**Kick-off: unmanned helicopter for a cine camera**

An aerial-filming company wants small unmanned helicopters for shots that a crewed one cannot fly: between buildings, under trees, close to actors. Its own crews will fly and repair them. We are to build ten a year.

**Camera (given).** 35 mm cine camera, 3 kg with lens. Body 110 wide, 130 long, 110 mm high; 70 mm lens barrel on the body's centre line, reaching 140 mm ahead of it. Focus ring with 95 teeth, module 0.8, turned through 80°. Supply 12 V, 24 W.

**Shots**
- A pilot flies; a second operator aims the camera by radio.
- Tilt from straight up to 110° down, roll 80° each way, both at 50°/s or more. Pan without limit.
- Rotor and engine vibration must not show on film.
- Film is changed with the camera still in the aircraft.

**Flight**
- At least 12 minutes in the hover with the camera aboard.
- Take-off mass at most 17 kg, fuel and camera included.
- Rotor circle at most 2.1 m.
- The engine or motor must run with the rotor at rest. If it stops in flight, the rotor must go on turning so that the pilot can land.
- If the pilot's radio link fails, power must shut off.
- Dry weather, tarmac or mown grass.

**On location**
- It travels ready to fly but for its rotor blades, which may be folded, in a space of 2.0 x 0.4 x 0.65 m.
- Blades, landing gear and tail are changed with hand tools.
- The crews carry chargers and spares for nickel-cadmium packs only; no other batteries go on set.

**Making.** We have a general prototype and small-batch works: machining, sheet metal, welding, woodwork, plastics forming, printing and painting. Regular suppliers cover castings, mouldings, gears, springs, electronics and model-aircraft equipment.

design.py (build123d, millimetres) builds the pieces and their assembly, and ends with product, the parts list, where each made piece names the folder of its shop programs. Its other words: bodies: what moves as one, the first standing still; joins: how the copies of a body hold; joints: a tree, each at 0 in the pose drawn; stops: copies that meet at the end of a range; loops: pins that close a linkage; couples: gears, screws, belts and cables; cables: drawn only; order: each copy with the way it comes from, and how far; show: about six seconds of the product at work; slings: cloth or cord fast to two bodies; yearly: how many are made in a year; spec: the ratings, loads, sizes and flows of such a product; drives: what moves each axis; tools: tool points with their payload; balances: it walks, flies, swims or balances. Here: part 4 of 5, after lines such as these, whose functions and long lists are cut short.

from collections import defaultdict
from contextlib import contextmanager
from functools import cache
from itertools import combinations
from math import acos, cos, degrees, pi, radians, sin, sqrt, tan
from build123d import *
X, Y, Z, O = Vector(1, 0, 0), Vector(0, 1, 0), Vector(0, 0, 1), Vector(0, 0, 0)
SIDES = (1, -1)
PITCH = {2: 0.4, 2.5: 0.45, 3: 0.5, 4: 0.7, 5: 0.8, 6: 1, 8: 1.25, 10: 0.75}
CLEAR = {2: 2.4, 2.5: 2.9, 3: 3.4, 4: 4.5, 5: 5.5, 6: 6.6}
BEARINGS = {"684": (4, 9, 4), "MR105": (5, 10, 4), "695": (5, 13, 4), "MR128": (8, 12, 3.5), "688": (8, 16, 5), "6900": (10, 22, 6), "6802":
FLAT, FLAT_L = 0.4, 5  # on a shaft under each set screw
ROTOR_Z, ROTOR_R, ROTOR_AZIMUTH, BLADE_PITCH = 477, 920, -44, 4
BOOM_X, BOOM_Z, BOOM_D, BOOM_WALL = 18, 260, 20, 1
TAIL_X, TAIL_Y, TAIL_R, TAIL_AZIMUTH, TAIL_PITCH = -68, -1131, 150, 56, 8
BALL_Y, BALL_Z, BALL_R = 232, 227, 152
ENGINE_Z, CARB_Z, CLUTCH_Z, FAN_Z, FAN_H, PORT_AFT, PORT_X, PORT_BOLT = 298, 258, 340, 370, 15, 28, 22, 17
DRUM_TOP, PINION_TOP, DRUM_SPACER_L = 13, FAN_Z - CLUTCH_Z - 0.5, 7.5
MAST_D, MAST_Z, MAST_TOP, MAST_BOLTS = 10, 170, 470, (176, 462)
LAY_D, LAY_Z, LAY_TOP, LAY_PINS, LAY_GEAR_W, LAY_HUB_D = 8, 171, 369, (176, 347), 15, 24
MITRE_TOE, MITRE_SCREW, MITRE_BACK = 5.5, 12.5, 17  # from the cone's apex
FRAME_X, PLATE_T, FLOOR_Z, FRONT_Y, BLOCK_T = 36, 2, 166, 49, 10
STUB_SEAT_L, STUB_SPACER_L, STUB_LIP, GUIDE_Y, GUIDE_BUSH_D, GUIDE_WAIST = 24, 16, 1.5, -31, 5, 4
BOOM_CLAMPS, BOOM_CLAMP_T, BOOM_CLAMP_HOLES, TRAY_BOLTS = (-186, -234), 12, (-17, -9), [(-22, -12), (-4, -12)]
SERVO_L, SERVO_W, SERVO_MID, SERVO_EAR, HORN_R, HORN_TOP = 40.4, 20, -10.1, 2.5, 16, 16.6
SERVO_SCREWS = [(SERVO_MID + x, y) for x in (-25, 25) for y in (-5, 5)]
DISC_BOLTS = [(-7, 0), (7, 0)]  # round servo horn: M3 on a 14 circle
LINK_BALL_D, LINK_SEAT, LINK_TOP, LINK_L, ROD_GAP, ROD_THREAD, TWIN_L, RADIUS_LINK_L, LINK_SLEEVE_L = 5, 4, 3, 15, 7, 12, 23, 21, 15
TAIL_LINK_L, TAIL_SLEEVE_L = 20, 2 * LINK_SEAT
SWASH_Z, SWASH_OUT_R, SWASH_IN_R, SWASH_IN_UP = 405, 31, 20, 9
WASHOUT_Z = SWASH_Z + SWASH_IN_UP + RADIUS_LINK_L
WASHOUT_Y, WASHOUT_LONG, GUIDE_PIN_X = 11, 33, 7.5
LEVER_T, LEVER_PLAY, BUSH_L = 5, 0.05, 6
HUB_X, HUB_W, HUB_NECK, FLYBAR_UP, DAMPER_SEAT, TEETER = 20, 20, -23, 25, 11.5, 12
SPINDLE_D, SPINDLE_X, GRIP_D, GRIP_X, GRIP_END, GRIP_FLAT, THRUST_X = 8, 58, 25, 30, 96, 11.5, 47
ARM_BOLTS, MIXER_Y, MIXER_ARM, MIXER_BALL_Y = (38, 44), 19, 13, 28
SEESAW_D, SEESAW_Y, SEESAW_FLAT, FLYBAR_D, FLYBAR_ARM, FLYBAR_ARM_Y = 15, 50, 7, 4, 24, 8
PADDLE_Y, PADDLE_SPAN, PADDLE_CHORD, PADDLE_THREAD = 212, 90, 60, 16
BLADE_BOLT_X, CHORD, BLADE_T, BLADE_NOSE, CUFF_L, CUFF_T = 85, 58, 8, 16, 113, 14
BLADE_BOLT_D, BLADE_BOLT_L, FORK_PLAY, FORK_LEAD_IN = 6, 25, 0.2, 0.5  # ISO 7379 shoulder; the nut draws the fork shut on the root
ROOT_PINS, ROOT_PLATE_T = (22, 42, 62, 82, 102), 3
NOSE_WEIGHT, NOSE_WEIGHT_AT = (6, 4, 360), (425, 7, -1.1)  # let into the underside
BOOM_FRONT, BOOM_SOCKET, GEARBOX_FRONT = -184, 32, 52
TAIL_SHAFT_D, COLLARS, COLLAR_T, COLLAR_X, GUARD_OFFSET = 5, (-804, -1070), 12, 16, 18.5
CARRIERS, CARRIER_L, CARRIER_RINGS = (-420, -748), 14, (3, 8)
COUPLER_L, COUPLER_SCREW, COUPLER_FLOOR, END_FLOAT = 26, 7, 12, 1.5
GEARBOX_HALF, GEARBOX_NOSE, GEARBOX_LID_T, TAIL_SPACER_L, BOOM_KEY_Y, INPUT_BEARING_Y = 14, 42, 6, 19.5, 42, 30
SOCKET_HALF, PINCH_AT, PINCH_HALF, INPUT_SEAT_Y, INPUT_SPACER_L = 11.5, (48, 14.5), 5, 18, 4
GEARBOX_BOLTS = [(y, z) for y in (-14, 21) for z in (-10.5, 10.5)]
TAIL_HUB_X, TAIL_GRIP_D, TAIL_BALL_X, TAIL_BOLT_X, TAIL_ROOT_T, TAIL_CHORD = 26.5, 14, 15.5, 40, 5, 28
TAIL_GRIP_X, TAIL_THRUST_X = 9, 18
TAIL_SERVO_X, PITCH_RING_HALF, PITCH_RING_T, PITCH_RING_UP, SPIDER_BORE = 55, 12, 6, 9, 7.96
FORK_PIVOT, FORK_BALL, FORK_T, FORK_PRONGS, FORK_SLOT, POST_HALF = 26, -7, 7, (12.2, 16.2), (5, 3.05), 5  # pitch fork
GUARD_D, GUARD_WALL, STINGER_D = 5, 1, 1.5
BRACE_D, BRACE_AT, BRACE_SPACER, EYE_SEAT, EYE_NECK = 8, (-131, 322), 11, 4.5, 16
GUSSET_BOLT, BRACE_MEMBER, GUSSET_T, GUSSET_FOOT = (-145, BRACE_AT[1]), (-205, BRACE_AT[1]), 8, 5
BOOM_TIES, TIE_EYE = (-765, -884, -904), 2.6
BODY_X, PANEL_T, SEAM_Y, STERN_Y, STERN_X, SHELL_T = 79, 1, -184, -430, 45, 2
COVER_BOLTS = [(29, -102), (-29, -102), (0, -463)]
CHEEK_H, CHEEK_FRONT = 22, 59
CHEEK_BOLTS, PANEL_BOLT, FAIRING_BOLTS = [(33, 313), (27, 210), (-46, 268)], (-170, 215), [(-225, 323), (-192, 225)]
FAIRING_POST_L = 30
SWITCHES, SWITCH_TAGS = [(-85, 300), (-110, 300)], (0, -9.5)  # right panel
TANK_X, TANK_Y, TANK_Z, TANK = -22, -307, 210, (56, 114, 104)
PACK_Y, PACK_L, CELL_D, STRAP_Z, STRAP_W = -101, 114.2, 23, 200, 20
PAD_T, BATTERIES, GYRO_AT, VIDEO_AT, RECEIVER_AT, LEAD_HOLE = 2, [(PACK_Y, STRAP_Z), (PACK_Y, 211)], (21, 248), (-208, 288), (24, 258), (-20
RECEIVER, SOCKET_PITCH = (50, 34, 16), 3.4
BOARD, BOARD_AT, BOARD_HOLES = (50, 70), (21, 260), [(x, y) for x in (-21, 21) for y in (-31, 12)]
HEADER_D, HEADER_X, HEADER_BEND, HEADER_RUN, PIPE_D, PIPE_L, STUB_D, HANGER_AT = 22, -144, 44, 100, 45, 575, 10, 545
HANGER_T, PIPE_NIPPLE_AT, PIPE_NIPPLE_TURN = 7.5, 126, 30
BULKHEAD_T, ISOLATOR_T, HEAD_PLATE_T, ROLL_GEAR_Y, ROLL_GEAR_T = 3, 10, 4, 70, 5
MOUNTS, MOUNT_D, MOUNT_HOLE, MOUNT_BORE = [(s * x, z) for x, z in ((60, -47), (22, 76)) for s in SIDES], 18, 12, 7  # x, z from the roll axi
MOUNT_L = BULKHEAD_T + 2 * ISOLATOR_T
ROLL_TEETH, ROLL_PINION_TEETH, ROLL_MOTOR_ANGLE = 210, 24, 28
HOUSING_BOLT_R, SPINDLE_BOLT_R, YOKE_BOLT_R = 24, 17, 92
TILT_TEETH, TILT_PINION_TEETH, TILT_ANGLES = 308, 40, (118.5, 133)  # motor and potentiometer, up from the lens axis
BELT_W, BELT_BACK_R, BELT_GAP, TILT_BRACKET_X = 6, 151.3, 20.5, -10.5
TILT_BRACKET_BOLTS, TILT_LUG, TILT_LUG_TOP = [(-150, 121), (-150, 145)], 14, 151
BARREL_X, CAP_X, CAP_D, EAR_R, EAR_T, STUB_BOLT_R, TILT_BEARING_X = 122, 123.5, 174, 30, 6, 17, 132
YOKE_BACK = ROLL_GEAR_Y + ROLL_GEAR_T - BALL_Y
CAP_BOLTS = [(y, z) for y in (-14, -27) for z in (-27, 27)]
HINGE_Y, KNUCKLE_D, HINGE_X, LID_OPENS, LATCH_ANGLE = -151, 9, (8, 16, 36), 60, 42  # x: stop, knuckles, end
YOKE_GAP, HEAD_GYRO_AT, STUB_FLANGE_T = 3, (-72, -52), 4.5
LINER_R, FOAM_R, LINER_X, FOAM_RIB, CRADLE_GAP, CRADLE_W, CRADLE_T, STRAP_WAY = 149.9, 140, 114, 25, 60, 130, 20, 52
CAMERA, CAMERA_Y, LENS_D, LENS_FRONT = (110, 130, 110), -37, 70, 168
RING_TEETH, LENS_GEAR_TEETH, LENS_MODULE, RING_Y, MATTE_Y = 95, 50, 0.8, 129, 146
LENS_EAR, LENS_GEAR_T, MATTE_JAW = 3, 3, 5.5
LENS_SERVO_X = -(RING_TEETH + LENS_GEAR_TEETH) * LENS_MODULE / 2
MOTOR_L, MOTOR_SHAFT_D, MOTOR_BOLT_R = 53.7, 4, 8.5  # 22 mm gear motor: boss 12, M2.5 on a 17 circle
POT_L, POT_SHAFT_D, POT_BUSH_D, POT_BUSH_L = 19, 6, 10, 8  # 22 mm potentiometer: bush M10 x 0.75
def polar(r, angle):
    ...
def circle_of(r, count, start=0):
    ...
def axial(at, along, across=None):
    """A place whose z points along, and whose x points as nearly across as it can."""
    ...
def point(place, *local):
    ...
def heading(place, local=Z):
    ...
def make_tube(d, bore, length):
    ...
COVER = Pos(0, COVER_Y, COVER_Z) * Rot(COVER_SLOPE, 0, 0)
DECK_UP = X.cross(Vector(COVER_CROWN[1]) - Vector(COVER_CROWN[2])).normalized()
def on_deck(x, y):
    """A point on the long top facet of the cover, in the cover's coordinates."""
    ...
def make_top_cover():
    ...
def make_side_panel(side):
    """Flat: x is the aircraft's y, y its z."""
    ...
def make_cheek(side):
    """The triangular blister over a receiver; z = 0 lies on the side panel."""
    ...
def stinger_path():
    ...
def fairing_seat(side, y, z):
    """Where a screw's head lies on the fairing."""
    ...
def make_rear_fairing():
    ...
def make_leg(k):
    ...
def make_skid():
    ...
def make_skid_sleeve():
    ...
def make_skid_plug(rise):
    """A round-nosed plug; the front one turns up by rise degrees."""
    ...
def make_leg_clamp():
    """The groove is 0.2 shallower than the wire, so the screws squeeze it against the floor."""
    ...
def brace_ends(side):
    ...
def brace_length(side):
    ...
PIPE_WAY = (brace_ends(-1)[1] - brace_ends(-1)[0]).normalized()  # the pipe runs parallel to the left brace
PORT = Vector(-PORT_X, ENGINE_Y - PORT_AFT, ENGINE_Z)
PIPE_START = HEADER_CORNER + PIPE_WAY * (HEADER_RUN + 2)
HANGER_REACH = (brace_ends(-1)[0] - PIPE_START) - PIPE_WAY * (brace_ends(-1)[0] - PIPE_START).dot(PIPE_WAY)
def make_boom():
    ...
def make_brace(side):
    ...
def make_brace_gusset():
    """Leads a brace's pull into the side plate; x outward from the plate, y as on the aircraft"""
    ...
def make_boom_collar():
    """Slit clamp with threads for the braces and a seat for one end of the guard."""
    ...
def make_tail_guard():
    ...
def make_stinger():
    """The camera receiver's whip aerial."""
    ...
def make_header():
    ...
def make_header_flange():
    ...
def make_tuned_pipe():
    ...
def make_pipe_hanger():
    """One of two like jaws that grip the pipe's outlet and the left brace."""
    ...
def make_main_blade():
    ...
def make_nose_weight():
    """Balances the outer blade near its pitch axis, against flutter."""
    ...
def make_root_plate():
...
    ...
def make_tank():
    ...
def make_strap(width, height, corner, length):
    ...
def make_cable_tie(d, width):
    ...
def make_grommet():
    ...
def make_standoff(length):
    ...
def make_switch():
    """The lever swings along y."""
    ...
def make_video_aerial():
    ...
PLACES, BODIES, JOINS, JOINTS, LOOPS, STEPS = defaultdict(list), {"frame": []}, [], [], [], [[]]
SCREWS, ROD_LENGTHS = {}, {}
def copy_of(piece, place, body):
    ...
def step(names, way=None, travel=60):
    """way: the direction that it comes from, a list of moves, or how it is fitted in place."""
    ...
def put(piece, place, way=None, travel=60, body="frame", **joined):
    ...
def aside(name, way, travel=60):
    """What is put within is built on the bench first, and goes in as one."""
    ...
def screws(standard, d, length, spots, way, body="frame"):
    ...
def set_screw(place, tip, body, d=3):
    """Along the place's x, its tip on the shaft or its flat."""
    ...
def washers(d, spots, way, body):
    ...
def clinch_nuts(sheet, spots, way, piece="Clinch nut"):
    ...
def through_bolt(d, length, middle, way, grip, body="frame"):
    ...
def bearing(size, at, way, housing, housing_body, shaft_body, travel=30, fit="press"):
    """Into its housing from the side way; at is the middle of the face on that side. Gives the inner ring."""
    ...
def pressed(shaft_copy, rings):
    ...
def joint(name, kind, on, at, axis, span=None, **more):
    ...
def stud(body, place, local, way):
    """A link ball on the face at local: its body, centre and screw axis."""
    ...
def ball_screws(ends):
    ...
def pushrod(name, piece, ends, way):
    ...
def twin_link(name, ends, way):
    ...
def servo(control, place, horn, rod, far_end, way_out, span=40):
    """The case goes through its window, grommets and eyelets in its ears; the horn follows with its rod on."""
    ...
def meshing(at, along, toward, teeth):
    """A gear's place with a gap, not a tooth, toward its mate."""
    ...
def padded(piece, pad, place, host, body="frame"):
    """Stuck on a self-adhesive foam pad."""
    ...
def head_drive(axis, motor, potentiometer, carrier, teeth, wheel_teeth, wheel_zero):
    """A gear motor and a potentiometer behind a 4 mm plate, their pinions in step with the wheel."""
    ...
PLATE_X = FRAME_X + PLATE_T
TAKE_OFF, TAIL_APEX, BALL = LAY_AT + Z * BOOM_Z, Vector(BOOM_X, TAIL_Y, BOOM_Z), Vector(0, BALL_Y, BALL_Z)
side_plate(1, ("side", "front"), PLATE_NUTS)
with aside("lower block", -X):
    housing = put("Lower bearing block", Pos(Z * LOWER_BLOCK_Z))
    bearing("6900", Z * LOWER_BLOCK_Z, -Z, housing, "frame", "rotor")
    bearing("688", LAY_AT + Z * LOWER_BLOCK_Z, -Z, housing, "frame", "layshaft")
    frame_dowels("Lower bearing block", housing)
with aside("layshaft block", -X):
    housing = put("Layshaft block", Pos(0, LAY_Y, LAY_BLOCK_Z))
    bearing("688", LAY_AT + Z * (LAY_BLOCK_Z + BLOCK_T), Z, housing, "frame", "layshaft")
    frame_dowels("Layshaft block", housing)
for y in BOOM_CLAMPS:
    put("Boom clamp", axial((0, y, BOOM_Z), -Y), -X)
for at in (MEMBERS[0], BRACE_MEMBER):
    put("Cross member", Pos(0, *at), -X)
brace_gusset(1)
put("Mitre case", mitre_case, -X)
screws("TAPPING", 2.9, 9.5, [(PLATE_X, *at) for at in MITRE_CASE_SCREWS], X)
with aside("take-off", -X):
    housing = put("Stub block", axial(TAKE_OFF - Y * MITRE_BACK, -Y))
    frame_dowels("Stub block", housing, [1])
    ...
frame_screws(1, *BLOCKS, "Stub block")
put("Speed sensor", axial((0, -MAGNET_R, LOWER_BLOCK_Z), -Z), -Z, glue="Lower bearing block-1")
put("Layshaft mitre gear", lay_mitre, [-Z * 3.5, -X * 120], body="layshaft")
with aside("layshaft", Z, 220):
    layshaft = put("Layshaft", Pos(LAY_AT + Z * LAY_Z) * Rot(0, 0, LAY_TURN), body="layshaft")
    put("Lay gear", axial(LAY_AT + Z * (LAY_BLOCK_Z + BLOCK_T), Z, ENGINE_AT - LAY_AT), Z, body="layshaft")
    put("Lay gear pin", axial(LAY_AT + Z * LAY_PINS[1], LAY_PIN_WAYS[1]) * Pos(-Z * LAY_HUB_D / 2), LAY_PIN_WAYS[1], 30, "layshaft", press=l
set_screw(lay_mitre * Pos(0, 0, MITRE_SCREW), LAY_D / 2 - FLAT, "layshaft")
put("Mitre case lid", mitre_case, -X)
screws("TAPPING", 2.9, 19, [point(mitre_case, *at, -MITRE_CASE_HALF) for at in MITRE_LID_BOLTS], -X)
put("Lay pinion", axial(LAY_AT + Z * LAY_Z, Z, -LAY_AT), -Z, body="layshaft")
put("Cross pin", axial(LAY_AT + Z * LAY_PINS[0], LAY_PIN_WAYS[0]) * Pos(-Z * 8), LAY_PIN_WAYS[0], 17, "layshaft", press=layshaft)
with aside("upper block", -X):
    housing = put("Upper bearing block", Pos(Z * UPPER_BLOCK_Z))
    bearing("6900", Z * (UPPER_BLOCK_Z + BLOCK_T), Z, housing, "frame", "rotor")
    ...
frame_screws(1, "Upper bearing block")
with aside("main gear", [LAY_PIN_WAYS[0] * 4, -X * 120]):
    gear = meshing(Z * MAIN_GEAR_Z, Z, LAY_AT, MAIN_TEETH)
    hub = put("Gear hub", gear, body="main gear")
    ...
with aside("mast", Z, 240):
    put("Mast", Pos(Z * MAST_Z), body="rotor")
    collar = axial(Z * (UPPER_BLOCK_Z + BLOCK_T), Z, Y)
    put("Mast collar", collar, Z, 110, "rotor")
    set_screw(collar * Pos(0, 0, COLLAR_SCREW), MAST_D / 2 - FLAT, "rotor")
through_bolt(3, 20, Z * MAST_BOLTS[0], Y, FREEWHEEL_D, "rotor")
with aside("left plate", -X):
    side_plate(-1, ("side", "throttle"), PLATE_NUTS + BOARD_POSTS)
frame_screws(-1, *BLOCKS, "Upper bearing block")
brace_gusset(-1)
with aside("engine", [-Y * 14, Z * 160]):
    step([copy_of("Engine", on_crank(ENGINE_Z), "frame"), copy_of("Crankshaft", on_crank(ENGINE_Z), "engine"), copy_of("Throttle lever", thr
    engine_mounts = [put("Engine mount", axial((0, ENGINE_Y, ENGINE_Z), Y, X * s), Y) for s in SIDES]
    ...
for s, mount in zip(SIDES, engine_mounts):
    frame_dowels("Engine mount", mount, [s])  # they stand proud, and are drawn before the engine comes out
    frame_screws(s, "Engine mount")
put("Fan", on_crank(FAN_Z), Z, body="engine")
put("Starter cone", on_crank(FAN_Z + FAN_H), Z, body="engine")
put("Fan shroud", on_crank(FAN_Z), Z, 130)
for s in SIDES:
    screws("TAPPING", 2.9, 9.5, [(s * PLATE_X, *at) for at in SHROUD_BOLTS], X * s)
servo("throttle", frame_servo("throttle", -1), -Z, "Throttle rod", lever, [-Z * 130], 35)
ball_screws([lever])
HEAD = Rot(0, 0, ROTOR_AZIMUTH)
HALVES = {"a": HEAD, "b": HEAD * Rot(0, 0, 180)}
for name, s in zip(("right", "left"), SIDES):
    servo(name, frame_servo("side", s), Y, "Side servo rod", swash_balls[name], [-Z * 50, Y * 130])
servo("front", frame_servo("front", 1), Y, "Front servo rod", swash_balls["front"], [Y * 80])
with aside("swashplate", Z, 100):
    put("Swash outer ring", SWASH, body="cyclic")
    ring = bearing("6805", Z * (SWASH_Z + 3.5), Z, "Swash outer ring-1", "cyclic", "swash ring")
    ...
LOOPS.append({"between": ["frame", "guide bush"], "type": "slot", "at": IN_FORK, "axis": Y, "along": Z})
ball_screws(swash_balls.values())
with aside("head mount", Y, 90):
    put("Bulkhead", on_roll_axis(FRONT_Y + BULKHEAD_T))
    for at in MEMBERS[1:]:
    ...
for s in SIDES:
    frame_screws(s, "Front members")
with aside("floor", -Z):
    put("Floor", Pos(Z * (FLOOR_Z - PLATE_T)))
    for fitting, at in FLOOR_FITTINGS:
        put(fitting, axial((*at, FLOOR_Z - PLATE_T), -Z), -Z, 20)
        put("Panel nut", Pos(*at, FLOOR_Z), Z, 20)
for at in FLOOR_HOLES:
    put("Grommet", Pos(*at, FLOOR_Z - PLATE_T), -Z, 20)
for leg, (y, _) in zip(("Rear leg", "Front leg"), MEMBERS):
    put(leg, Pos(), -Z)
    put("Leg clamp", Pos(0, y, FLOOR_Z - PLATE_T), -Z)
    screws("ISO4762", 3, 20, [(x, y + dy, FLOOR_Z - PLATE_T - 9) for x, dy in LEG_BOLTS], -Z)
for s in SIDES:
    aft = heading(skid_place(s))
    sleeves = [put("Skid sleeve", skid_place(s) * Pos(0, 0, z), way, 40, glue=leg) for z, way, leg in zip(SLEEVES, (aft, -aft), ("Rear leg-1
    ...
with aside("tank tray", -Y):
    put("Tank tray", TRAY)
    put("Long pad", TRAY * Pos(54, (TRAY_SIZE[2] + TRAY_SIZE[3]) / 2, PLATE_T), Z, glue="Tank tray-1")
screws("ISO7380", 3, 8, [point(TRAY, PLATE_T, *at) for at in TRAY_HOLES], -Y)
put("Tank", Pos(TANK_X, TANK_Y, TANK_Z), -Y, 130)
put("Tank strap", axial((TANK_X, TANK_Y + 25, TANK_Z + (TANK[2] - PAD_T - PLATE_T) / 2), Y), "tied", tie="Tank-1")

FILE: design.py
for pack, s, at, plate in zip(("Flight battery", "Camera battery"), (-1, 1), BATTERIES, ("Side plate-2", "Side plate-1")):
    bed = axial((s * PLATE_X, *at), X * s)
    put("Long pad", bed, X * s, 40, glue=plate)
    cells = put(pack, bed * Pos(Z * PAD_T), X * s, 40)
    strap = put("Battery strap", Pos(s * (FRAME_X + (PLATE_T + PAD_T + CELL_D) / 2), PACK_Y, STRAP_Z), "tied", tie=cells)
    JOINS.append([strap, plate, "tie"])
padded("Gyro", "Small pad", axial((PLATE_X, *GYRO_AT), X, -Y), "Side plate-1")
padded("Video transmitter", "Small pad", axial((PLATE_X, *VIDEO_AT), X), "Side plate-1")
step([copy_of("Board standoff", axial((-PLATE_X, *at), -X), "frame") for at in BOARD_POSTS], -X, 20)

BOARD_PLACE = axial((-PLATE_X - 8, *BOARD_AT), -X, -Y)
put("Head board", BOARD_PLACE, -X)
screws("ISO7380", 3, 6, [(-PLATE_X - 9.6, *at) for at in BOARD_POSTS], -X)

# Body
for s in SIDES:
    step([copy_of("Fairing standoff", axial((s * PLATE_X, *at), X * s), "frame") for at in FAIRING_BOLTS], X * s, 20)
put("Rear fairing", Pos(), -Y, 260)
for s, side in zip(SIDES, ("Right", "Left")):
    out = X * s
    step([copy_of("Panel standoff", axial((s * PLATE_X, *at), out), "frame") for at in STANDOFFS], out, 20)
    with aside(f"{side.lower()} panel", out):
        panel = put(f"{side} panel", axial(X * (s * BODY_X - PANEL_T * (s > 0)), X))
        for at in SWITCHES * (s > 0):
            put("Switch", axial((BODY_X - PANEL_T, *at), X), -X, 30)
            put("Switch nut", axial((BODY_X, *at), X), X, 30)
        padded("Flight receiver" if s > 0 else "Receiver", "Small pad", axial((s * BODY_X, *RECEIVER_AT), out, -Y), panel)
    screws("ISO7380", 3, 8, [(s * BODY_X, *PANEL_BOLT)], out)
    screws("ISO4762", 3, 45, [(s * BODY_X, *GUSSET_BOLT)], out)
    for at, length in zip(FAIRING_BOLTS, (12, 16)):
        screws("ISO7380", 3, length, [fairing_seat(s, *at)], out)
    put(f"{side} cheek", axial(out * BODY_X, X), out)
    screws("ISO7380", 3, 30, [(s * (BODY_X + CHEEK_H), *at) for at in CHEEK_BOLTS], out)

# Boom with its drive shaft
on_boom = lambda y, across=X: axial((BOOM_X, y, BOOM_Z), -Y, across)
collars = [on_boom(y, X * s) for y, s in zip(COLLARS, SIDES)]
with aside("boom", -Y, 400):
    put("Boom", axial(TAIL_APEX + Y * BOOM_SOCKET, Y, Z))
    with aside("drive shaft", -Y, 1050):  # the tube takes its carriers to their stations, and floats endwise between the couplers
        on_tube = axial((BOOM_X, DRIVE_SHAFT_REAR, BOOM_Z), Y, Z)
        tube = put("Drive shaft", on_tube, body="tail drive")
        for y in CARRIERS:
            with aside(f"carrier {-y}", -Y, 720):
                carrier = put("Shaft carrier", on_boom(y))
                JOINS.append([bearing("MR128", on_boom(y - CARRIER_L).position, -Y, carrier, "frame", "tail drive"), tube, "glue"])
                for z, way in zip(CARRIER_RINGS, (Y, -Y)):
                    put("Carrier ring", on_boom(y - z), way, 20, press="Boom-1")
        for z in DRIVE_PINS:
            put("Drive pin", on_tube * axial((-6, 0, z), X), Z, 20, "tail drive", press=tube)
    for place in collars:
        put("Boom collar", place, -Y, 350, clamp="Boom-1")
        screws("ISO4762", 3, 12, [point(place, 6.5, 17, 0)], heading(place, X))
screws("ISO4762", 3, 16, [(2, y - BOOM_CLAMP_T / 2, BOOM_Z + 13) for y in BOOM_CLAMPS], Z)
JOINS.extend([f"Boom clamp-{n}", "Boom-1", "clamp"] for n in (1, 2))

# Tail gearbox and guard
GEARBOX = axial(TAIL_APEX, X)
with aside("tail gearbox", -Y):
    case = put("Tail gearbox", GEARBOX)
    rings = [bearing("695", TAIL_APEX - X * (MITRE_BACK + TAIL_SPACER_L), X, case, "frame", "tail rotor", 70)]
    with aside("tail shaft", X, 120):
        output = axial(TAIL_APEX, -X, (0, *polar(1, TAIL_AZIMUTH - 90)))
        put("Tail shaft", output * Pos(-Z * TAIL_SHAFT_END), body="tail rotor")
        put("Mitre gear", output, X, body="tail rotor")
        set_screw(output * Pos(0, 0, MITRE_SCREW), TAIL_SHAFT_D / 2 - FLAT, "tail rotor")
        put("Tail spacer", GEARBOX * axial(-Z * MITRE_BACK, -Z), -X, 90, "tail rotor")
    put("Mitre gear", axial(TAIL_APEX, Y), X, body="tail drive")
    put("Tail spacer", GEARBOX * Pos(-Z * MITRE_TOE), X, body="tail rotor")
    coupler = axial(TAIL_APEX + Y * INPUT_BEARING_Y, Y, -Z)
    put("Input shim", axial(TAIL_APEX + Y * MITRE_BACK, Y), Y, body="tail drive")
    bearing("695", TAIL_APEX + Y * (INPUT_SEAT_Y + 4), Y, case, "frame", "tail drive", 50)
    put("Input spacer", axial(TAIL_APEX + Y * (INPUT_SEAT_Y + 4), Y), Y)
    bearing("695", coupler.position, Y, case, "frame", "tail drive", 50)
    washers(10, [coupler.position], Y, "frame")  # the boom's end holds it on the bearings
    with aside("input shaft", Y):
        put("Input shaft", axial(TAIL_APEX + Y * MITRE_TOE, Y), body="tail drive")
        put("Coupler", coupler, Y, body="tail drive")
        set_screw(coupler * Pos(0, 0, COUPLER_SCREW), TAIL_SHAFT_D / 2 - FLAT, "tail drive")
    set_screw(axial(TAIL_APEX + Y * MITRE_SCREW, Y), TAIL_SHAFT_D / 2 - FLAT, "tail drive")
screws("ISO7380", 3, 6, [TAIL_APEX + Y * BOOM_KEY_Y - Z * GEARBOX_HALF], -Z)
screws("ISO4762", 3, 10, [point(GEARBOX, PINCH_AT[0], -PINCH_HALF, s * PINCH_AT[1]) for s in SIDES], -Z)
JOINS.append([case, "Boom-1", "clamp"])
put("Tail guard", Pos(), [-Y * 14, X * 200])
for place in collars:
    set_screw(place * Pos(0, -GUARD_OFFSET, 0), GUARD_D / 2, "frame")
with aside("gearbox lid", X):
    lid = put("Gearbox lid", GEARBOX * Pos(Z * GEARBOX_HALF))
    rings.append(bearing("695", TAIL_APEX + X * GEARBOX_HALF, -X, lid, "frame", "tail rotor"))
pressed("Tail shaft-1", rings)
screws("ISO4762", 3, 12, [point(GEARBOX, y, z, GEARBOX_HALF + GEARBOX_LID_T) for y, z in GEARBOX_BOLTS if z < 0], X)
with aside("servo bracket", X):
    clinch_nuts(put("Tail servo bracket", SERVO_BRACKET), [point(SERVO_BRACKET * BRACKET_BAY, *at) for at in SERVO_SCREWS], -Z, "Clinch nut M2.5")
screws("ISO4762", 3, 12, [point(SERVO_BRACKET, PLATE_T, *at) for at in BRACKET_HOLES], X)

# Tail rotor: z toward the gearbox, x along a blade
TAIL_HALVES = {k: axial((TAIL_X, TAIL_Y, BOOM_Z), X, (0, *polar(1, TAIL_AZIMUTH + turn))) for k, turn in (("a", 0), ("b", 180))}
spider = TAIL_HALVES["a"] * Pos(Z * SPIDER_UP)
pitch_ring = axial(point(spider, 0, 0, PITCH_RING_UP), X)
fork = GEARBOX * Pos(-Z * FORK_OUT)
with aside("pitch slider", -X):
    put("Pitch ring", pitch_ring, body="tail slider")
    ring = bearing("688", pitch_ring.position, -X, "Pitch ring-1", "tail slider", "spider")
    put("Pitch fork", fork, Y, 40, "pitch fork")
    for s in SIDES:
        put("Fork pin", fork * axial(Y * s * FORK_PRONGS[1], -Y * s), Z * s, 20, "tail slider", press="Pitch ring-1")
    put("Pitch sleeve", spider, X, body="spider", press=ring)
    put("Pitch spider", spider, -X, body="spider", press="Pitch sleeve-1")
for s in SIDES:
    pivot = fork * axial((FORK_PIVOT, s * POST_HALF), Y * s)
    put("Pivot bush", pivot, Z * s, 20)
    screws("ISO7380", 3, 10, [point(pivot, 0, 0, BUSH_L)], Z * s)
joint("pitch fork", "hinge", "frame", point(fork, FORK_PIVOT, 0), Z)
joint("tail slider", "slide", "frame", pitch_ring.position, X)
joint("spider", "turn-slide", "tail rotor", spider.position, X)  # its two hinged links take it round
LOOPS.append({"between": ["tail slider", "spider"], "at": point(pitch_ring, 0, 0, 2.5), "axis": X})
LOOPS.append({"between": ["pitch fork", "tail slider"], "type": "slot", "at": fork.position, "axis": Z, "along": Y})
lug = stud("pitch fork", fork, (FORK_BALL, -FORK_PRONGS[1]), -Y)
servo("tail", TAIL_SERVO, -Y, "Tail rod", lug, [-Z * 40], 16)
ball_screws([lug])
put("Tail hub", TAIL_HALVES["a"] * axial(O, X, Z), -X, body="tail rotor")
set_screw(TAIL_HALVES["a"] * Rot(0, 0, -90), TAIL_SHAFT_D / 2 - FLAT, "tail rotor")
for k, half in TAIL_HALVES.items():
    pitched, out, grip_body = half * Rot(TAIL_PITCH, 0, 0), heading(half, X), f"tail pitch {k}"
    along = lambda x: pitched * axial(X * x, X)
    with aside(f"tail grip {k}", out, 30):
        grip = put("Tail grip", along(0), body=grip_body)
        bearing("MR105", along(TAIL_GRIP_X).position, -out, grip, grip_body, "tail rotor")
    step([copy_of("Tail thrust race", along(TAIL_THRUST_X), grip_body), copy_of("Tail thrust washer", along(TAIL_THRUST_X + 3), "tail rotor")], out, 40)  # takes the pull of 550 N
    put("Tail shim", along(TAIL_THRUST_X + 4), out, 40, "tail rotor")
    bearing("MR105", along(TAIL_HUB_X).position, out, grip, grip_body, "tail rotor", 40, fit=None)
    washers(3, [along(TAIL_HUB_X).position], out, "tail rotor")
    screws("ISO4762", 3, 8, [along(TAIL_HUB_X + 0.5).position], out, "tail rotor")
    joint(grip_body, "hinge", "tail rotor", along(TAIL_THRUST_X).position, out)
    ball = stud(grip_body, pitched, (TAIL_BALL_X, TAIL_FLAT, 0), Y)
    hinge = half * axial((TAIL_BALL_X, TAIL_FLAT + LINK_SEAT, SPIDER_UP), X)
    run = hinge.position - ball[1]
    step([copy_of("Tail link", axial(ball[1], run.cross(out), run), f"tail link {k}"), copy_of("Tail link ball", axial(*ball[1:]), grip_body)], heading(half, Y), 10)
    put("Tail link sleeve", hinge * Pos(-Z * TAIL_SLEEVE_L / 2), out, 20, "spider")
    screws("ISO4762", 2, 12, [point(hinge, 0, 0, TAIL_SLEEVE_L / 2)], out, "spider")
    ball_screws([ball])
    joint(f"tail link {k}", "hinge", "spider", hinge.position, out)
    LOOPS.append({"between": [f"tail link {k}", grip_body], "type": "ball", "at": ball[1], "axis": ball[2]})
    put("Tail blade", pitched * Pos(X * TAIL_BOLT_X), out, 30, grip_body)
    through_bolt(3, 20, point(pitched, TAIL_BOLT_X, 0, 0), heading(pitched), 2 * TAIL_FLAT, grip_body)

# Stinger, exhaust and braces
put("Stinger", Pos(), (stinger_path()[1][0] - stinger_path()[0][0]).normalized(), glue="Rear fairing-1")
with aside("header", -X, 90):
    put("Header", Pos(PORT))
    put("Header flange", axial(PORT, -X), X, 20, weld="Header-1")  # TIG
screws("ISO4762", 3, 10, [PORT + Vector(-3, 0, s * PORT_BOLT) for s in SIDES], -X)
on_pipe = lambda z: axial(PIPE_START + PIPE_WAY * z, PIPE_WAY, -Z)
put("Pipe coupler", on_pipe(-26), PIPE_WAY, press="Header-1")
for z in (-24, -14, 7, 17):
    put("Hose clip", on_pipe(z), PIPE_WAY, clamp="Pipe coupler-1")
put("Tuned pipe", on_pipe(0), PIPE_WAY, 30, press="Pipe coupler-1")
for s, side in zip(SIDES, ("Right", "Left")):
    (front, rear), out = brace_ends(s), X * s
    aft = (rear - front).normalized()
    put("Brace spacer", axial((s * BODY_X, *BRACE_AT), out), out, 15)
    with aside(f"{side.lower()} brace", Z):
        brace = put(f"{side} brace", axial((front + rear) / 2 - aft * brace_length(s) / 2, aft))
        for centre, inward in ((front, aft), (rear, -aft)):
            end = copy_of("Brace end", axial(centre, out - inward * out.dot(inward), inward), "frame")
            step([end, copy_of("Brace end ball", axial(centre, out), "frame")], -inward, 30)
            JOINS.append([end, brace, "glue"])
    screws("ISO7380", 3, 30, [front + out * EYE_SEAT], out)
    screws("ISO4762", 3, 14, [rear + out * EYE_SEAT], out)
hanger = axial(PIPE_START + PIPE_WAY * HANGER_AT, PIPE_WAY, HANGER_REACH)
for jaw in (hanger, hanger * Rot(180, 0, 0)):
    put("Pipe hanger", jaw, heading(jaw, Y), 30)
for x in (11, HANGER_REACH.length - 10):
    through_bolt(3, 20, point(hanger, x, 0, 0), heading(hanger, Y), 2 * HANGER_T)
for y in BOOM_TIES:
    put("Boom tie", on_boom(y), "tied", tie="Boom-1")

# Top cover
put("Top cover", COVER, Z, 200)
seats = [COVER * axial(on_deck(*at), DECK_UP) for at in COVER_BOLTS]
step([copy_of("Cover washer", place, "frame") for place in seats], heading(seats[0]), 10)
screws("TAPPING", 2.9, 9.5, [point(place, 0, 0, 1) for place in seats], heading(seats[0]))

# Washout
with aside("washout", Z):
    put("Washout slider", HEAD * Pos(Z * WASHOUT_Z), body="washout")
    joint("washout", "slide", "rotor", Z * WASHOUT_Z, Z)
    for k, half in HALVES.items():
        pivot, out = half * axial((0, WASHOUT_Y, WASHOUT_Z), Y), heading(half, Y)
        ball = stud("swash ring", half, (SWASH_IN_R - LINK_SEAT, 0, SWASH_Z + SWASH_IN_UP), X)
        with aside(f"washout arm {k}", out, 30):
            put("Washout arm", pivot * Pos(0, 0, LEVER_PLAY), body=f"washout arm {k}")
            step([copy_of("Radius link", axial(ball[1], ball[2], Z), f"radius link {k}"), copy_of("Radius link ball", axial(*ball[1:]), "swash ring")], ball[2], 20)
            put("Link sleeve", pivot * Pos(SWASH_IN_R, 0, LEVER_PLAY - LINK_SLEEVE_L), -out, 20, f"washout arm {k}")
            screws("ISO4762", 2, 20, [point(pivot, SWASH_IN_R, 0, LEVER_PLAY - LINK_SLEEVE_L)], -out, f"washout arm {k}")
        put("Pivot bush", pivot, out, 20, "washout")
        screws("ISO7380", 3, 10, [point(pivot, 0, 0, BUSH_L)], out, "washout")
        joint(f"washout arm {k}", "hinge", "washout", point(pivot, 0, 0, LEVER_T / 2), out)
        joint(f"radius link {k}", "hinge", f"washout arm {k}", ball[1] + Z * RADIUS_LINK_L, out)
        LOOPS.append({"between": [f"radius link {k}", "swash ring"], "type": "ball", "at": ball[1], "axis": ball[2]})
ball_screws(stud("swash ring", half, (SWASH_IN_R - LINK_SEAT, 0, SWASH_Z + SWASH_IN_UP), X) for half in HALVES.values())

# Rotor head
FLYBAR_Z = ROTOR_Z + FLYBAR_UP
PITCHED = {k: half * Pos(Z * ROTOR_Z) * Rot(BLADE_PITCH, 0, 0) for k, half in HALVES.items()}
joint("teeter", "hinge", "rotor", Z * FLYBAR_Z, heading(HEAD, X), [-TEETER, TEETER], holds_by="load")
joint("paddle pitch", "hinge", "teeter", Z * FLYBAR_Z, heading(HEAD, Y))
with aside("rotor head", Z):
    hub = put("Rotor hub", HEAD * Pos(Z * ROTOR_Z), body="rotor")
    put("Spindle", HEAD * axial(Z * ROTOR_Z, X), heading(HEAD, X), 100, "rotor")
    for k, pitched in PITCHED.items():
        grip_body, out, ahead = f"pitch {k}", heading(pitched, X), heading(pitched, Y)
        along = lambda x: pitched * axial(X * x, X)
        put("Washout pin", HALVES[k] * axial((GUIDE_PIN_X, 0, ROTOR_Z + HUB_NECK + 6), -Z), -Z, 20, "rotor", press=hub)
        for x in (5, 3, 1):
            put("Damper ring", along(HUB_X - x), out, body="rotor")
        put("Spindle shim", along(HUB_X), out, body="rotor")
        put("Grip spacer", along(HUB_X + 1), out, body="rotor")
        with aside(f"grip {k}", out):
            grip = put("Blade grip", along(0), body=grip_body)
            bearing("688", along(GRIP_X).position, -out, grip, grip_body, "rotor")
        step([copy_of("Thrust race", along(THRUST_X), grip_body), copy_of("Thrust washer", along(THRUST_X + 3.5), "rotor")], out)
        put("Spindle shim", along(THRUST_X + 5), out, body="rotor")
        bearing("688", along(SPINDLE_X).position, out, grip, grip_body, "rotor", 60, fit=None)  # slides, so the thrust bearing takes the pull
        put("Spindle washer", along(SPINDLE_X), out, body="rotor")
        screws("ISO4762", 5, 10, [along(SPINDLE_X + 1).position], out, "rotor")
        put("Pitch arm", pitched, ahead, body=grip_body)
        screws("ISO4762", 3, 10, [point(pitched, x, GRIP_FLAT + 5, 0) for x in ARM_BOLTS], ahead, grip_body)
        put("Mixer", pitched * axial(Y * MIXER_Y, Y), ahead, 20, f"mixer {k}")
        put("Pivot bush", pitched * axial(Y * (MIXER_Y - LEVER_PLAY), Y), ahead, 20, grip_body)
        screws("ISO4762", 3, 10, [point(pitched, 0, MIXER_Y - LEVER_PLAY + BUSH_L, 0)], ahead, grip_body)
        joint(grip_body, "hinge", "rotor", along(THRUST_X).position, out)
        joint(f"mixer {k}", "hinge", grip_body, point(pitched, 0, MIXER_Y + LEVER_T / 2, 0), ahead)
    seesaw = put("Seesaw", HEAD * axial(Z * FLYBAR_Z, Y), Z, body="teeter")
    for k, half in HALVES.items():
        pivot = half * axial((SEESAW_FLAT, 0, FLYBAR_Z), X)
        put("Pivot bush", pivot, heading(pivot), 10, "teeter")
        screws("ISO4762", 3, 10, [point(pivot, 0, 0, BUSH_L)], heading(pivot), "teeter")
        bearing("684", point(half, 0, SEESAW_Y, FLYBAR_Z), heading(half, Y), seesaw, "teeter", "paddle pitch")
        twin_link(f"flybar link {k}", [stud(f"mixer {k}", PITCHED[k], (-MIXER_ARM, MIXER_Y + LEVER_T, 0), Y), stud("teeter", half, (-SEESAW_FLAT, MIXER_BALL_Y, FLYBAR_Z), -X)], -heading(half, X))
    put("Flybar", HEAD * axial((0, -FLYBAR_L / 2, FLYBAR_Z), Y), heading(HEAD, Y), 320, "paddle pitch")
    for half in HALVES.values():
        bar, out = half * Pos(Z * FLYBAR_Z), heading(half, Y)
        put("Flybar shim", bar * axial(Y * SEESAW_Y, Y), out, 200, "paddle pitch")
        put("Flybar arm", bar, out, 220, "paddle pitch")
        set_screw(bar * Pos(0, SEESAW_Y + 5, 0), FLYBAR_D / 2 - FLAT, "paddle pitch")
        put("Jam nut M4", bar * axial(Y * (PADDLE_Y - 2), Y), out, 30, "paddle pitch")
        put("Paddle", bar * Rot(0, 0, 90) * Pos(X * PADDLE_Y), out, 30, "paddle pitch")
through_bolt(3, 25, Z * MAST_BOLTS[1], heading(HEAD, Y), HUB_W, "rotor")
for k, half in HALVES.items():
    pushrod(f"pitch rod {k}", "Pitch rod", [stud("swash ring", half, (0, SWASH_IN_R - LINK_SEAT, SWASH_Z + SWASH_IN_UP), Y), stud(f"mixer {k}", PITCHED[k], (MIXER_ARM, MIXER_Y + LEVER_T, 0), Y)], heading(half, Y))
    pushrod(f"paddle rod {k}", "Paddle rod", [stud(f"washout arm {k}", half, (-WASHOUT_LONG, WASHOUT_Y + LEVER_PLAY + LEVER_T, WASHOUT_Z), Y), stud("paddle pitch", half, (-FLYBAR_ARM, FLYBAR_ARM_Y, FLYBAR_Z), -Y)], [-Z * 6, heading(half, Y) * 1.5 - Z * 3, heading(half, Y) * 40])

# Yoke and camera ball
put("Yoke", Pos(BALL), Y, body="roll")
screws("ISO7380", 4, 8, [BALL + Vector(x, YOKE_BACK + 4, z) for x, z in circle_of(YOKE_BOLT_R, 6)], Y, "roll")
padded("Head gyro", "Small pad", HEAD_GYRO := axial(BALL + Vector(HEAD_GYRO_AT[0], YOKE_BACK + 4, HEAD_GYRO_AT[1]), Y), "Yoke-1", "roll")
LATCHES = {"right latch": 13 * 360, "left latch": 13 * 360}
joint("lid", "hinge", "tilt", BALL + Y * HINGE_Y, X, [0, LID_OPENS], after={**LATCHES, "tilt": -90}, holds_by="hand")  # film is loaded lens down
with aside("camera ball", Y, 200):
    lower = put("Lower shell", Pos(BALL), body="tilt")
    for s, side in zip(SIDES, ("right", "left")):
        ear = axial(BALL + X * s * BARREL_X, X * s, Z)
        with aside(f"{side} cap", X * s):
            stub = put("Tilt stub", ear, body="tilt")
            if s < 0:
                put("Cable bush", ear * Pos(0, 0, -5), -X, 30, "tilt", glue=stub)
            groove = BALL + X * s * (TILT_BEARING_X + BEARINGS["6802"][2])
            ring = bearing("6802", groove, X * s, None, "roll", "tilt", fit=None)
            put("Circlip", axial(groove, X * s), X * s, 10, "tilt")  # so that both arms of the yoke share a side load
            put("Side cap", Pos(BALL) * Rot(0, 90 - 90 * s, 0), X * s, 30, "roll", glue=ring.replace("inner", "outer"))
        screws("ISO7380", 3, 10, [point(ear, *at, -EAR_T) for at in circle_of(STUB_BOLT_R, 3)], -X * s, "tilt")
    liner = put("Outer liner", Pos(BALL) * Rot(0, 180, 0), Z, 200, "tilt", glue=lower)
    bed = put("Inner liner", Pos(BALL) * Rot(0, 180, 0), Z, 200, "tilt", glue=liner)
    step([copy_of("Camera", Pos(BALL), "tilt"), copy_of("Front glass", axial(BALL + Y * (LENS_FRONT - 8 - GLASS_BACK), Z, Y), "tilt"), copy_of("Lens ring", axial(BALL + Y * RING_Y, Y, -X), "lens ring")], Z, 120)
    strap = put("Camera strap", axial(BALL + Vector(0, CAMERA_Y, -CRADLE_T / 2), Y), "tied", body="tilt", tie="Camera-1")
    JOINS.append([strap, bed, "tie"])
    with aside("lid", Z, 180):
        upper = put("Upper shell", Pos(BALL), body="lid")
        for s in SIDES:
            put("Latch insert", axial(BALL + latch_way(s) * (BALL_R - SHELL_T - 0.15), latch_way(s)), latch_way(s), 20, "lid", press=upper)  # melted in
        liner = put("Outer liner", Pos(BALL), -Z, 200, "lid", glue=upper)
        put("Inner liner", Pos(BALL), -Z, 200, "lid", glue=liner)
    for s in SIDES:
        put("Hinge pin", axial(BALL + Vector(s * HINGE_X[1], HINGE_Y, 0), X * s), X * s, 30, "tilt", glue=lower)
    for s, latch in zip(SIDES, LATCHES):
        screws("ISO7380", 3, 6, [BALL + latch_way(s) * BALL_R], latch_way(s), latch)
        joint(latch, "screw", "lid", BALL + latch_way(s) * BALL_R, latch_way(s), [0, LATCHES[latch]], pitch=PITCH[3], comes_out=True)
    put("Tilt belt", axial(BALL, X), "wound", body="tilt", glue=lower)
    matte = axial(BALL + Y * MATTE_Y, Y)
    lens_servo = axial(point(matte, LENS_SERVO_X, 0, LENS_EAR), -Y, Z)
    disc = meshing(lens_servo.position, -Y, X, LENS_GEAR_TEETH)
    with aside("matte box", Y):
        put("Matte box", matte, body="tilt", clamp="Camera-1")
        step([lens_case := copy_of("Servo case", lens_servo, "tilt"), copy_of("Servo disc", disc, "lens servo")], -Y)
        screws("TAPPING", 2.9, 9.5, [point(lens_servo, *at, SERVO_EAR) for at in SERVO_SCREWS], -Y, "tilt")
        put("Lens gear", disc * Pos(Z * HORN_TOP), -Y, 20, "lens servo")
        screws("ISO10642", 3, 6, [point(disc, *at, HORN_TOP + LENS_GEAR_T) for at in DISC_BOLTS], -Y, "lens servo")
    through_bolt(3, 16, point(matte, LENS_D / 2 + 9, 0, 10), Z, 2 * MATTE_JAW, "tilt")
for s in SIDES:
    for at in CAP_BOLTS:
        screws("TAPPING", 2.9, 13, [BALL + cap_bolt_way(s, *at) * (BALL_R + 3.5)], cap_bolt_way(s, *at), "roll")
with aside("tilt drive", -X, 200):
    put("Tilt bracket", axial(BALL + X * (TILT_BRACKET_X + HEAD_PLATE_T), -X), body="roll")
    head_drive("tilt", *(axial(BALL + Vector(TILT_BRACKET_X, *at), X) for at in TILT_DRIVES), "roll", TILT_PINION_TEETH, TILT_TEETH, Y)
clamped = HEAD_PLATE_T + TILT_LUG
bolts = [BALL + Vector(TILT_BRACKET_X + clamped / 2, *at) for at in TILT_BRACKET_BOLTS]
for s in SIDES:
    washers(4, [at + X * s * clamped / 2 for at in bolts], X * s, "roll")
for at in bolts:
    through_bolt(4, 25, at, -X, clamped + 1.6, "roll")
joint("lens servo", "hinge", "tilt", point(lens_servo, 0, 0, 10.6), Y, [-85, 85])
joint("lens ring", "hinge", "tilt", BALL + Y * RING_Y, Y)

# Main blades, each folding about its bolt
for n, (k, pitched) in enumerate(PITCHED.items(), 1):
    root, body = pitched * Pos(X * BLADE_BOLT_X), f"fold {k}"
    with aside(f"blade {k}", heading(root, X)):
        blade = put("Main blade", root, body=body)
        put("Nose weight", root * axial(NOSE_WEIGHT_AT, X), -heading(root), 20, body, glue=blade)
        cuff = put("Blade cuff", root, -heading(root, X), 140, body, glue=blade)
        plates = [put("Root plate", root * axial(Z * s * BLADE_T / 2, Z * s), heading(root) * s, 20, body, glue=cuff) for s in SIDES]  # bedded in epoxy on the bare wood, clamped down to 14 over gauge blocks
        for x in ROOT_PINS:
            pressed(put("Root pin", root * Pos(x, 0, -CUFF_T / 2), heading(root), 20, body), [*plates, blade])
        put("Blade bush", root, heading(root), 20, body, glue=blade)
    for s in SIDES:
        washers(BLADE_BOLT_D, [point(root, 0, 0, s * GRIP_FLAT)], heading(root) * s, f"pitch {k}")
    put("Blade bolt", root * Pos(Z * (GRIP_FLAT + 1.6)), heading(root), 40, f"pitch {k}")
    put("Lock nut M5", root * axial(-Z * (GRIP_FLAT + 1.6), -Z), -heading(root), 10, f"pitch {k}")
    joint(body, "hinge", f"pitch {k}", root.position, heading(root), [-90, 90], holds_by=[plates[0], f"Blade grip-{n}"])


def copies(piece, shape):
    return [place * shape for place in PLACES[piece]]

if __name__ == "__main__":
    assembly = Compound(children=[
        *copies("Side plate", make_side_plate()),  # Side plate
        *copies("Floor", make_floor()),  # Floor
        *copies("Cross member", make_cross_member()),  # Cross member
        *copies("Lower bearing block", make_lower_bearing_block()),  # Lower bearing block
        *copies("Layshaft block", make_layshaft_block()),  # Layshaft block
        *copies("Upper bearing block", make_upper_bearing_block()),  # Upper bearing block
        *copies("Stub block", make_stub_block()),  # Stub block
        *copies("Stub spacer", make_tube(12.9, 11, STUB_SPACER_L)),  # Stub spacer
        *copies("Mitre case", make_mitre_case(1)),  # Mitre case
        *copies("Mitre case lid", make_mitre_case(-1)),  # Mitre case lid
        *copies("Boom clamp", make_boom_clamp()),  # Boom clamp
        *copies("Engine mount", make_engine_mount()),  # Engine mount
        *copies("Swash guide", make_swash_guide()),  # Swash guide
        *copies("Guide bush", make_guide_bush()),  # Guide bush
        *copies("Tank tray", make_tank_tray()),  # Tank tray
        *copies("Head board", make_head_board()),  # Head board
        *copies("Clutch", make_clutch()),  # Clutch
        *copies("Clutch drum", make_clutch_drum()),  # Clutch drum
        *copies("Clutch pinion", make_clutch_pinion()),  # Clutch pinion
        *copies("Drum spacer", make_tube(10.5, 8.1, DRUM_SPACER_L)),  # Drum spacer
        *copies("Fan", make_fan()),  # Fan
        *copies("Starter cone", make_starter_cone()),  # Starter cone
        *copies("Fan shroud", make_fan_shroud()),  # Fan shroud
        *copies("Lay gear", make_lay_gear()),  # Lay gear
        *copies("Lay pinion", make_lay_pinion()),  # Lay pinion
        *copies("Layshaft", make_layshaft()),  # Layshaft
        *copies("Mast", make_mast()),  # Mast
        *copies("Main gear", make_main_gear()),  # Main gear
        *copies("Gear hub", make_gear_hub()),  # Gear hub
        *copies("Mast collar", make_mast_collar()),  # Mast collar
        *copies("Coupler", make_coupler()),  # Coupler
        *copies("Stub shaft", make_plain_shaft("Stub shaft")),  # Stub shaft
        *copies("Drive shaft", make_drive_shaft()),  # Drive shaft
        *copies("Input shaft", make_plain_shaft("Input shaft")),  # Input shaft
        *copies("Tail shaft", make_plain_shaft("Tail shaft")),  # Tail shaft
        *copies("Swash outer ring", make_swash_outer()),  # Swash outer ring
        *copies("Swash inner ring", make_swash_inner()),  # Swash inner ring
        *copies("Washout slider", make_washout_slider()),  # Washout slider
        *copies("Washout arm", make_lever(SWASH_IN_R, WASHOUT_LONG)),  # Washout arm
        *copies("Mixer", make_lever(MIXER_ARM, MIXER_ARM)),  # Mixer
        *copies("Pivot bush", make_pivot_bush()),  # Pivot bush
        *copies("Rotor hub", make_rotor_hub()),  # Rotor hub
        *copies("Spindle", make_spindle()),  # Spindle
        *copies("Grip spacer", make_tube(10, 8.1, GRIP_X - HUB_X - 1)),  # Grip spacer
        *copies("Blade grip", make_blade_grip()),  # Blade grip
        *copies("Pitch arm", make_pitch_arm()),  # Pitch arm
        *copies("Seesaw", make_seesaw()),  # Seesaw
        *copies("Flybar", make_flybar()),  # Flybar
        *copies("Flybar arm", make_flybar_arm()),  # Flybar arm
        *copies("Paddle", make_paddle()),  # Paddle
        *copies("Main blade", make_main_blade()),  # Main blade
        *copies("Nose weight", make_nose_weight()),  # Nose weight
        *copies("Root plate", make_root_plate()),  # Root plate
        *copies("Blade cuff", make_blade_cuff()),  # Blade cuff
        *copies("Blade bush", make_blade_bush()),  # Blade bush
        *copies("Throttle rod", make_rod(2, ROD_LENGTHS["Throttle rod"])),  # Throttle rod
        *copies("Front servo rod", make_rod(2, ROD_LENGTHS["Front servo rod"])),  # Front servo rod
        *copies("Side servo rod", make_rod(2, ROD_LENGTHS["Side servo rod"])),  # Side servo rod
        *copies("Pitch rod", make_rod(2, ROD_LENGTHS["Pitch rod"])),  # Pitch rod
        *copies("Paddle rod", make_rod(2, ROD_LENGTHS["Paddle rod"])),  # Paddle rod
        *copies("Tail rod", make_rod(2, ROD_LENGTHS["Tail rod"])),  # Tail rod
        *copies("Boom", make_boom()),  # Boom
        *copies("Shaft carrier", make_shaft_carrier()),  # Shaft carrier
        *copies("Boom collar", make_boom_collar()),  # Boom collar
        *copies("Right brace", make_brace(1)),  # Right brace
        *copies("Left brace", make_brace(-1)),  # Left brace
        *copies("Brace spacer", make_tube(10, 3.2, BRACE_SPACER)),  # Brace spacer
        *copies("Brace gusset", make_brace_gusset()),  # Brace gusset
        *copies("Tail guard", make_tail_guard()),  # Tail guard
        *copies("Stinger", make_stinger()),  # Stinger
        *copies("Tail gearbox", make_tail_gearbox()),  # Tail gearbox
        *copies("Gearbox lid", make_gearbox_lid()),  # Gearbox lid
        *copies("Tail spacer", make_tube(7, 5.1, TAIL_SPACER_L)),  # Tail spacer
        *copies("Input spacer", make_tube(12.9, 11, INPUT_SPACER_L)),  # Input spacer
        *copies("Tail servo bracket", make_tail_servo_bracket()),  # Tail servo bracket
        *copies("Tail hub", make_tail_hub()),  # Tail hub
        *copies("Tail grip", make_tail_grip()),  # Tail grip
        *copies("Tail blade", make_tail_blade()),  # Tail blade
        *copies("Pitch sleeve", make_pitch_sleeve()),  # Pitch sleeve
        *copies("Pitch spider", make_pitch_spider()),  # Pitch spider
        *copies("Pitch ring", make_pitch_ring()),  # Pitch ring
        *copies("Pitch fork", make_pitch_fork()),  # Pitch fork
        *copies("Header", make_header()),  # Header
        *copies("Header flange", make_header_flange()),  # Header flange
        *copies("Pipe hanger", make_pipe_hanger()),  # Pipe hanger
        *copies("Top cover", make_top_cover()),  # Top cover
        *copies("Rear fairing", make_rear_fairing()),  # Rear fairing
        *copies("Right panel", make_side_panel(1)),  # Right panel
        *copies("Left panel", make_side_panel(-1)),  # Left panel
        *copies("Right cheek", make_cheek(1)),  # Right cheek
        *copies("Left cheek", make_cheek(-1)),  # Left cheek
        *copies("Rear leg", make_leg(0)),  # Rear leg
        *copies("Front leg", make_leg(1)),  # Front leg
        *copies("Leg clamp", make_leg_clamp()),  # Leg clamp
        *copies("Skid", make_skid()),  # Skid
        *copies("Skid sleeve", make_skid_sleeve()),  # Skid sleeve
        *copies("Skid tip", make_skid_plug(25)),  # Skid tip
        *copies("Skid plug", make_skid_plug(0)),  # Skid plug
        *copies("Bulkhead", make_bulkhead()),  # Bulkhead
        *copies("Head plate", make_head_plate()),  # Head plate
        *copies("Roll housing", make_roll_housing()),  # Roll housing
        *copies("Roll spindle", make_roll_spindle()),  # Roll spindle
        *copies("Roll spacer", make_tube(23.5, 20.1, ROLL_HOUSING_L - 2 * BEARINGS["6804"][2])),  # Roll spacer
        *copies("Roll end washer", make_tube(23.5, CLEAR[6], 3)),  # Roll end washer
        *copies("Roll gear", make_roll_gear()),  # Roll gear
        *copies("Roll pinion", make_head_pinion(ROLL_PINION_TEETH, 4, MOTOR_SHAFT_D)),  # Roll pinion
        *copies("Tilt pinion", make_head_pinion(TILT_PINION_TEETH, 5, MOTOR_SHAFT_D)),  # Tilt pinion
        *copies("Roll sensor pinion", make_head_pinion(ROLL_PINION_TEETH, 4, POT_SHAFT_D)),  # Roll sensor pinion
        *copies("Tilt sensor pinion", make_head_pinion(TILT_PINION_TEETH, 5, POT_SHAFT_D)),  # Tilt sensor pinion
        *copies("Tilt bracket", make_tilt_bracket()),  # Tilt bracket
        *copies("Yoke", make_yoke()),  # Yoke
        *copies("Side cap", make_side_cap()),  # Side cap
        *copies("Lower shell", make_shell(-1)),  # Lower shell
        *copies("Upper shell", make_shell(1)),  # Upper shell
        *copies("Tilt stub", make_tilt_stub()),  # Tilt stub
        *copies("Outer liner", make_outer_liner()),  # Outer liner
        *copies("Inner liner", make_inner_liner()),  # Inner liner
        *copies("Matte box", make_matte_box()),  # Matte box
        *copies("Lens gear", make_lens_gear()),  # Lens gear
        *copies("Engine", make_engine()),  # Engine
        *copies("Crankshaft", make_crankshaft()),  # Crankshaft
        *copies("Throttle lever", make_throttle_lever()),  # Throttle lever
        *copies("Clutch lining", make_tube(40.95, 38.35, 7.5)),  # Clutch lining
        *copies("Freewheel", make_freewheel()),  # Freewheel
        *copies("Freewheel sleeve", make_freewheel_sleeve()),  # Freewheel sleeve
        *copies("Mitre gear", make_mitre_gear(TAIL_SHAFT_D)),  # Mitre gear
        *copies("Layshaft mitre gear", make_mitre_gear(LAY_D)),  # Layshaft mitre gear
        *copies("Tuned pipe", make_tuned_pipe()),  # Tuned pipe
        *copies("Pipe coupler", make_tube(28, HEADER_D - 0.4, 50)),  # Pipe coupler
        *copies("Hose clip", make_cable_tie(28, 5)),  # Hose clip
        *copies("Tank", make_tank()),  # Tank
        *copies("Tank strap", make_strap(TANK[0], TANK[2] + PAD_T + PLATE_T, 1, 16)),  # Tank strap
        *copies("Servo case", make_servo_case()),  # Servo case
        *copies("Servo grommet", make_servo_grommet()),  # Servo grommet
        *copies("Servo eyelet", make_servo_eyelet()),  # Servo eyelet
        *copies("Servo horn", make_servo_output(True)),  # Servo horn
        *copies("Servo disc", make_servo_output(False)),  # Servo disc
        *copies("Ball link", make_ball_link()),  # Ball link
        *copies("Link ball", make_link_ball()),  # Link ball
        *copies("Twin link", make_twin_link()),  # Twin link
        *copies("Twin link ball", make_link_ball()),  # Twin link ball
        *copies("Radius link", make_radius_link(RADIUS_LINK_L, -WASHOUT_Y, LINK_SLEEVE_L)),  # Radius link
        *copies("Radius link ball", make_link_ball()),  # Radius link ball
        *copies("Link sleeve", make_tube(3, 2.1, LINK_SLEEVE_L)),  # Link sleeve
        *copies("Tail link", make_radius_link(TAIL_LINK_L, LEVER_PLAY - TAIL_SLEEVE_L / 2, TAIL_SLEEVE_L)),  # Tail link
        *copies("Tail link ball", make_link_ball()),  # Tail link ball
        *copies("Tail link sleeve", make_tube(3, 2.1, TAIL_SLEEVE_L)),  # Tail link sleeve
        *copies("Brace end", make_brace_end()),  # Brace end
        *copies("Brace end ball", make_link_ball(7, 3, EYE_SEAT, EYE_SEAT)),  # Brace end ball
        *copies("Swash bearing race", make_swash_bearing(True)),  # Swash bearing race
        *copies("Swash bearing ball", make_swash_bearing(False)),  # Swash bearing ball
        *copies("Thrust race", make_tube(15.95, 8.3, 3.5)),  # Thrust race
        *copies("Thrust washer", make_tube(15.6, 8, 1.5)),  # Thrust washer
        *copies("Damper ring", Torus(5, 1)),  # Damper ring
        *copies("Carrier ring", Torus(8.25, 0.75)),  # Carrier ring
        *copies("Mount bush", make_mount_bush()),  # Mount bush
        *copies("Mount sleeve", make_tube(MOUNT_BORE, 5.2, MOUNT_L)),  # Mount sleeve
        *copies("Mount washer", make_tube(15, 5.3, 1)),  # Mount washer
        *copies("Spindle shim", make_tube(10.8, 8.1, 1)),  # Spindle shim
        *copies("Flybar shim", make_tube(5.6, 4.1, 0.5)),  # Flybar shim
        *copies("Spindle washer", make_tube(10, 5.3, 1)),  # Spindle washer
        *copies("Magnet", make_rod(6, 3)),  # Magnet
        *copies("Cross pin", make_rod(3, 16)),  # Cross pin
        *copies("Lay gear pin", make_rod(3, LAY_HUB_D)),  # Lay gear pin
        *copies("Frame dowel", make_rod(3, 10)),  # Frame dowel
        *copies("Stop pin", make_rod(3, 8)),  # Stop pin
        *copies("Fork pin", make_rod(3, 8)),  # Fork pin
        *copies("Drive pin", make_tube(3, 1.8, 12)),  # Drive pin
        *copies("Circlip", make_circlip()),  # Circlip
        *copies("Swash pin", make_rod(3, 16)),  # Swash pin
        *copies("Washout pin", make_rod(2, 30)),  # Washout pin
        *copies("Hinge pin", make_rod(3, 20)),  # Hinge pin
        *copies("Gear motor", make_drive_can(MOTOR_L)),  # Gear motor
        *copies("Gear motor shaft", make_drive_spindle(MOTOR_SHAFT_D)),  # Gear motor shaft
        *copies("Potentiometer", make_potentiometer()),  # Potentiometer
        *copies("Potentiometer shaft", make_drive_spindle(POT_SHAFT_D)),  # Potentiometer shaft
        *copies("Potentiometer nut", make_nut(POT_BUSH_D, 12, 2)),  # Potentiometer nut
        *copies("Tilt belt", make_tilt_belt()),  # Tilt belt
        *copies("Camera", make_camera()),  # Camera
        *copies("Front glass", make_front_glass()),  # Front glass
        *copies("Lens ring", make_lens_ring()),  # Lens ring
        *copies("Camera strap", make_strap(CAMERA[0], CAMERA[2] + CRADLE_T, 0, 50)),  # Camera strap
        *copies("Flight battery", make_battery(1)),  # Flight battery
        *copies("Camera battery", make_battery(2)),  # Camera battery
        *copies("Receiver", make_case(*RECEIVER, sockets=8)),  # Receiver
        *copies("Flight receiver", make_flight_receiver()),  # Flight receiver
        *copies("Gyro", make_case(30, 30, 20, sockets=5)),  # Gyro
        *copies("Head gyro", make_case(30, 30, 10, sockets=1)),  # Head gyro
        *copies("Video transmitter", make_case(50, 36, 16, sockets=2)),  # Video transmitter
        *copies("Video aerial", make_video_aerial()),  # Video aerial
        *copies("Speed sensor", make_case(12, 8, 8, 1)),  # Speed sensor
        *copies("Long pad", make_case(88, 36, PAD_T)),  # Long pad
        *copies("Small pad", make_case(30, 30, PAD_T)),  # Small pad
        *copies("Switch", make_switch()),  # Switch
        *copies("Switch nut", make_nut(12, 14, 2)),  # Switch nut
        *copies("Cover washer", make_tube(7, 3, 1)),  # Cover washer
        *copies("Grommet", make_grommet()),  # Grommet
        *copies("Boom tie", make_cable_tie(BOOM_D, 8)),  # Boom tie
        *copies("Panel standoff", make_standoff(40)),  # Panel standoff
        *copies("Fairing standoff", make_standoff(FAIRING_POST_L)),  # Fairing standoff
        *copies("Board standoff", make_standoff(8)),  # Board standoff
        *copies("Lock nut M3", make_lock_nut(3)),  # Lock nut M3
        *copies("Lock nut M5", make_lock_nut(5)),  # Lock nut M5
        *copies("Lock nut M4", make_lock_nut(4)),  # Lock nut M4
        *copies("Jam nut M2", make_nut(2, 4, 1.6)),  # Jam nut M2
        *copies("Jam nut M4", make_nut(4, 7, 2)),  # Jam nut M4
        *copies("Panel nut", make_nut(8, 13, 4)),  # Panel nut
        *copies("Clinch nut", make_clinch_nut()),  # Clinch nut
        *copies("Clinch nut M2.5", make_clinch_nut(2.5)),  # Clinch nut M2.5
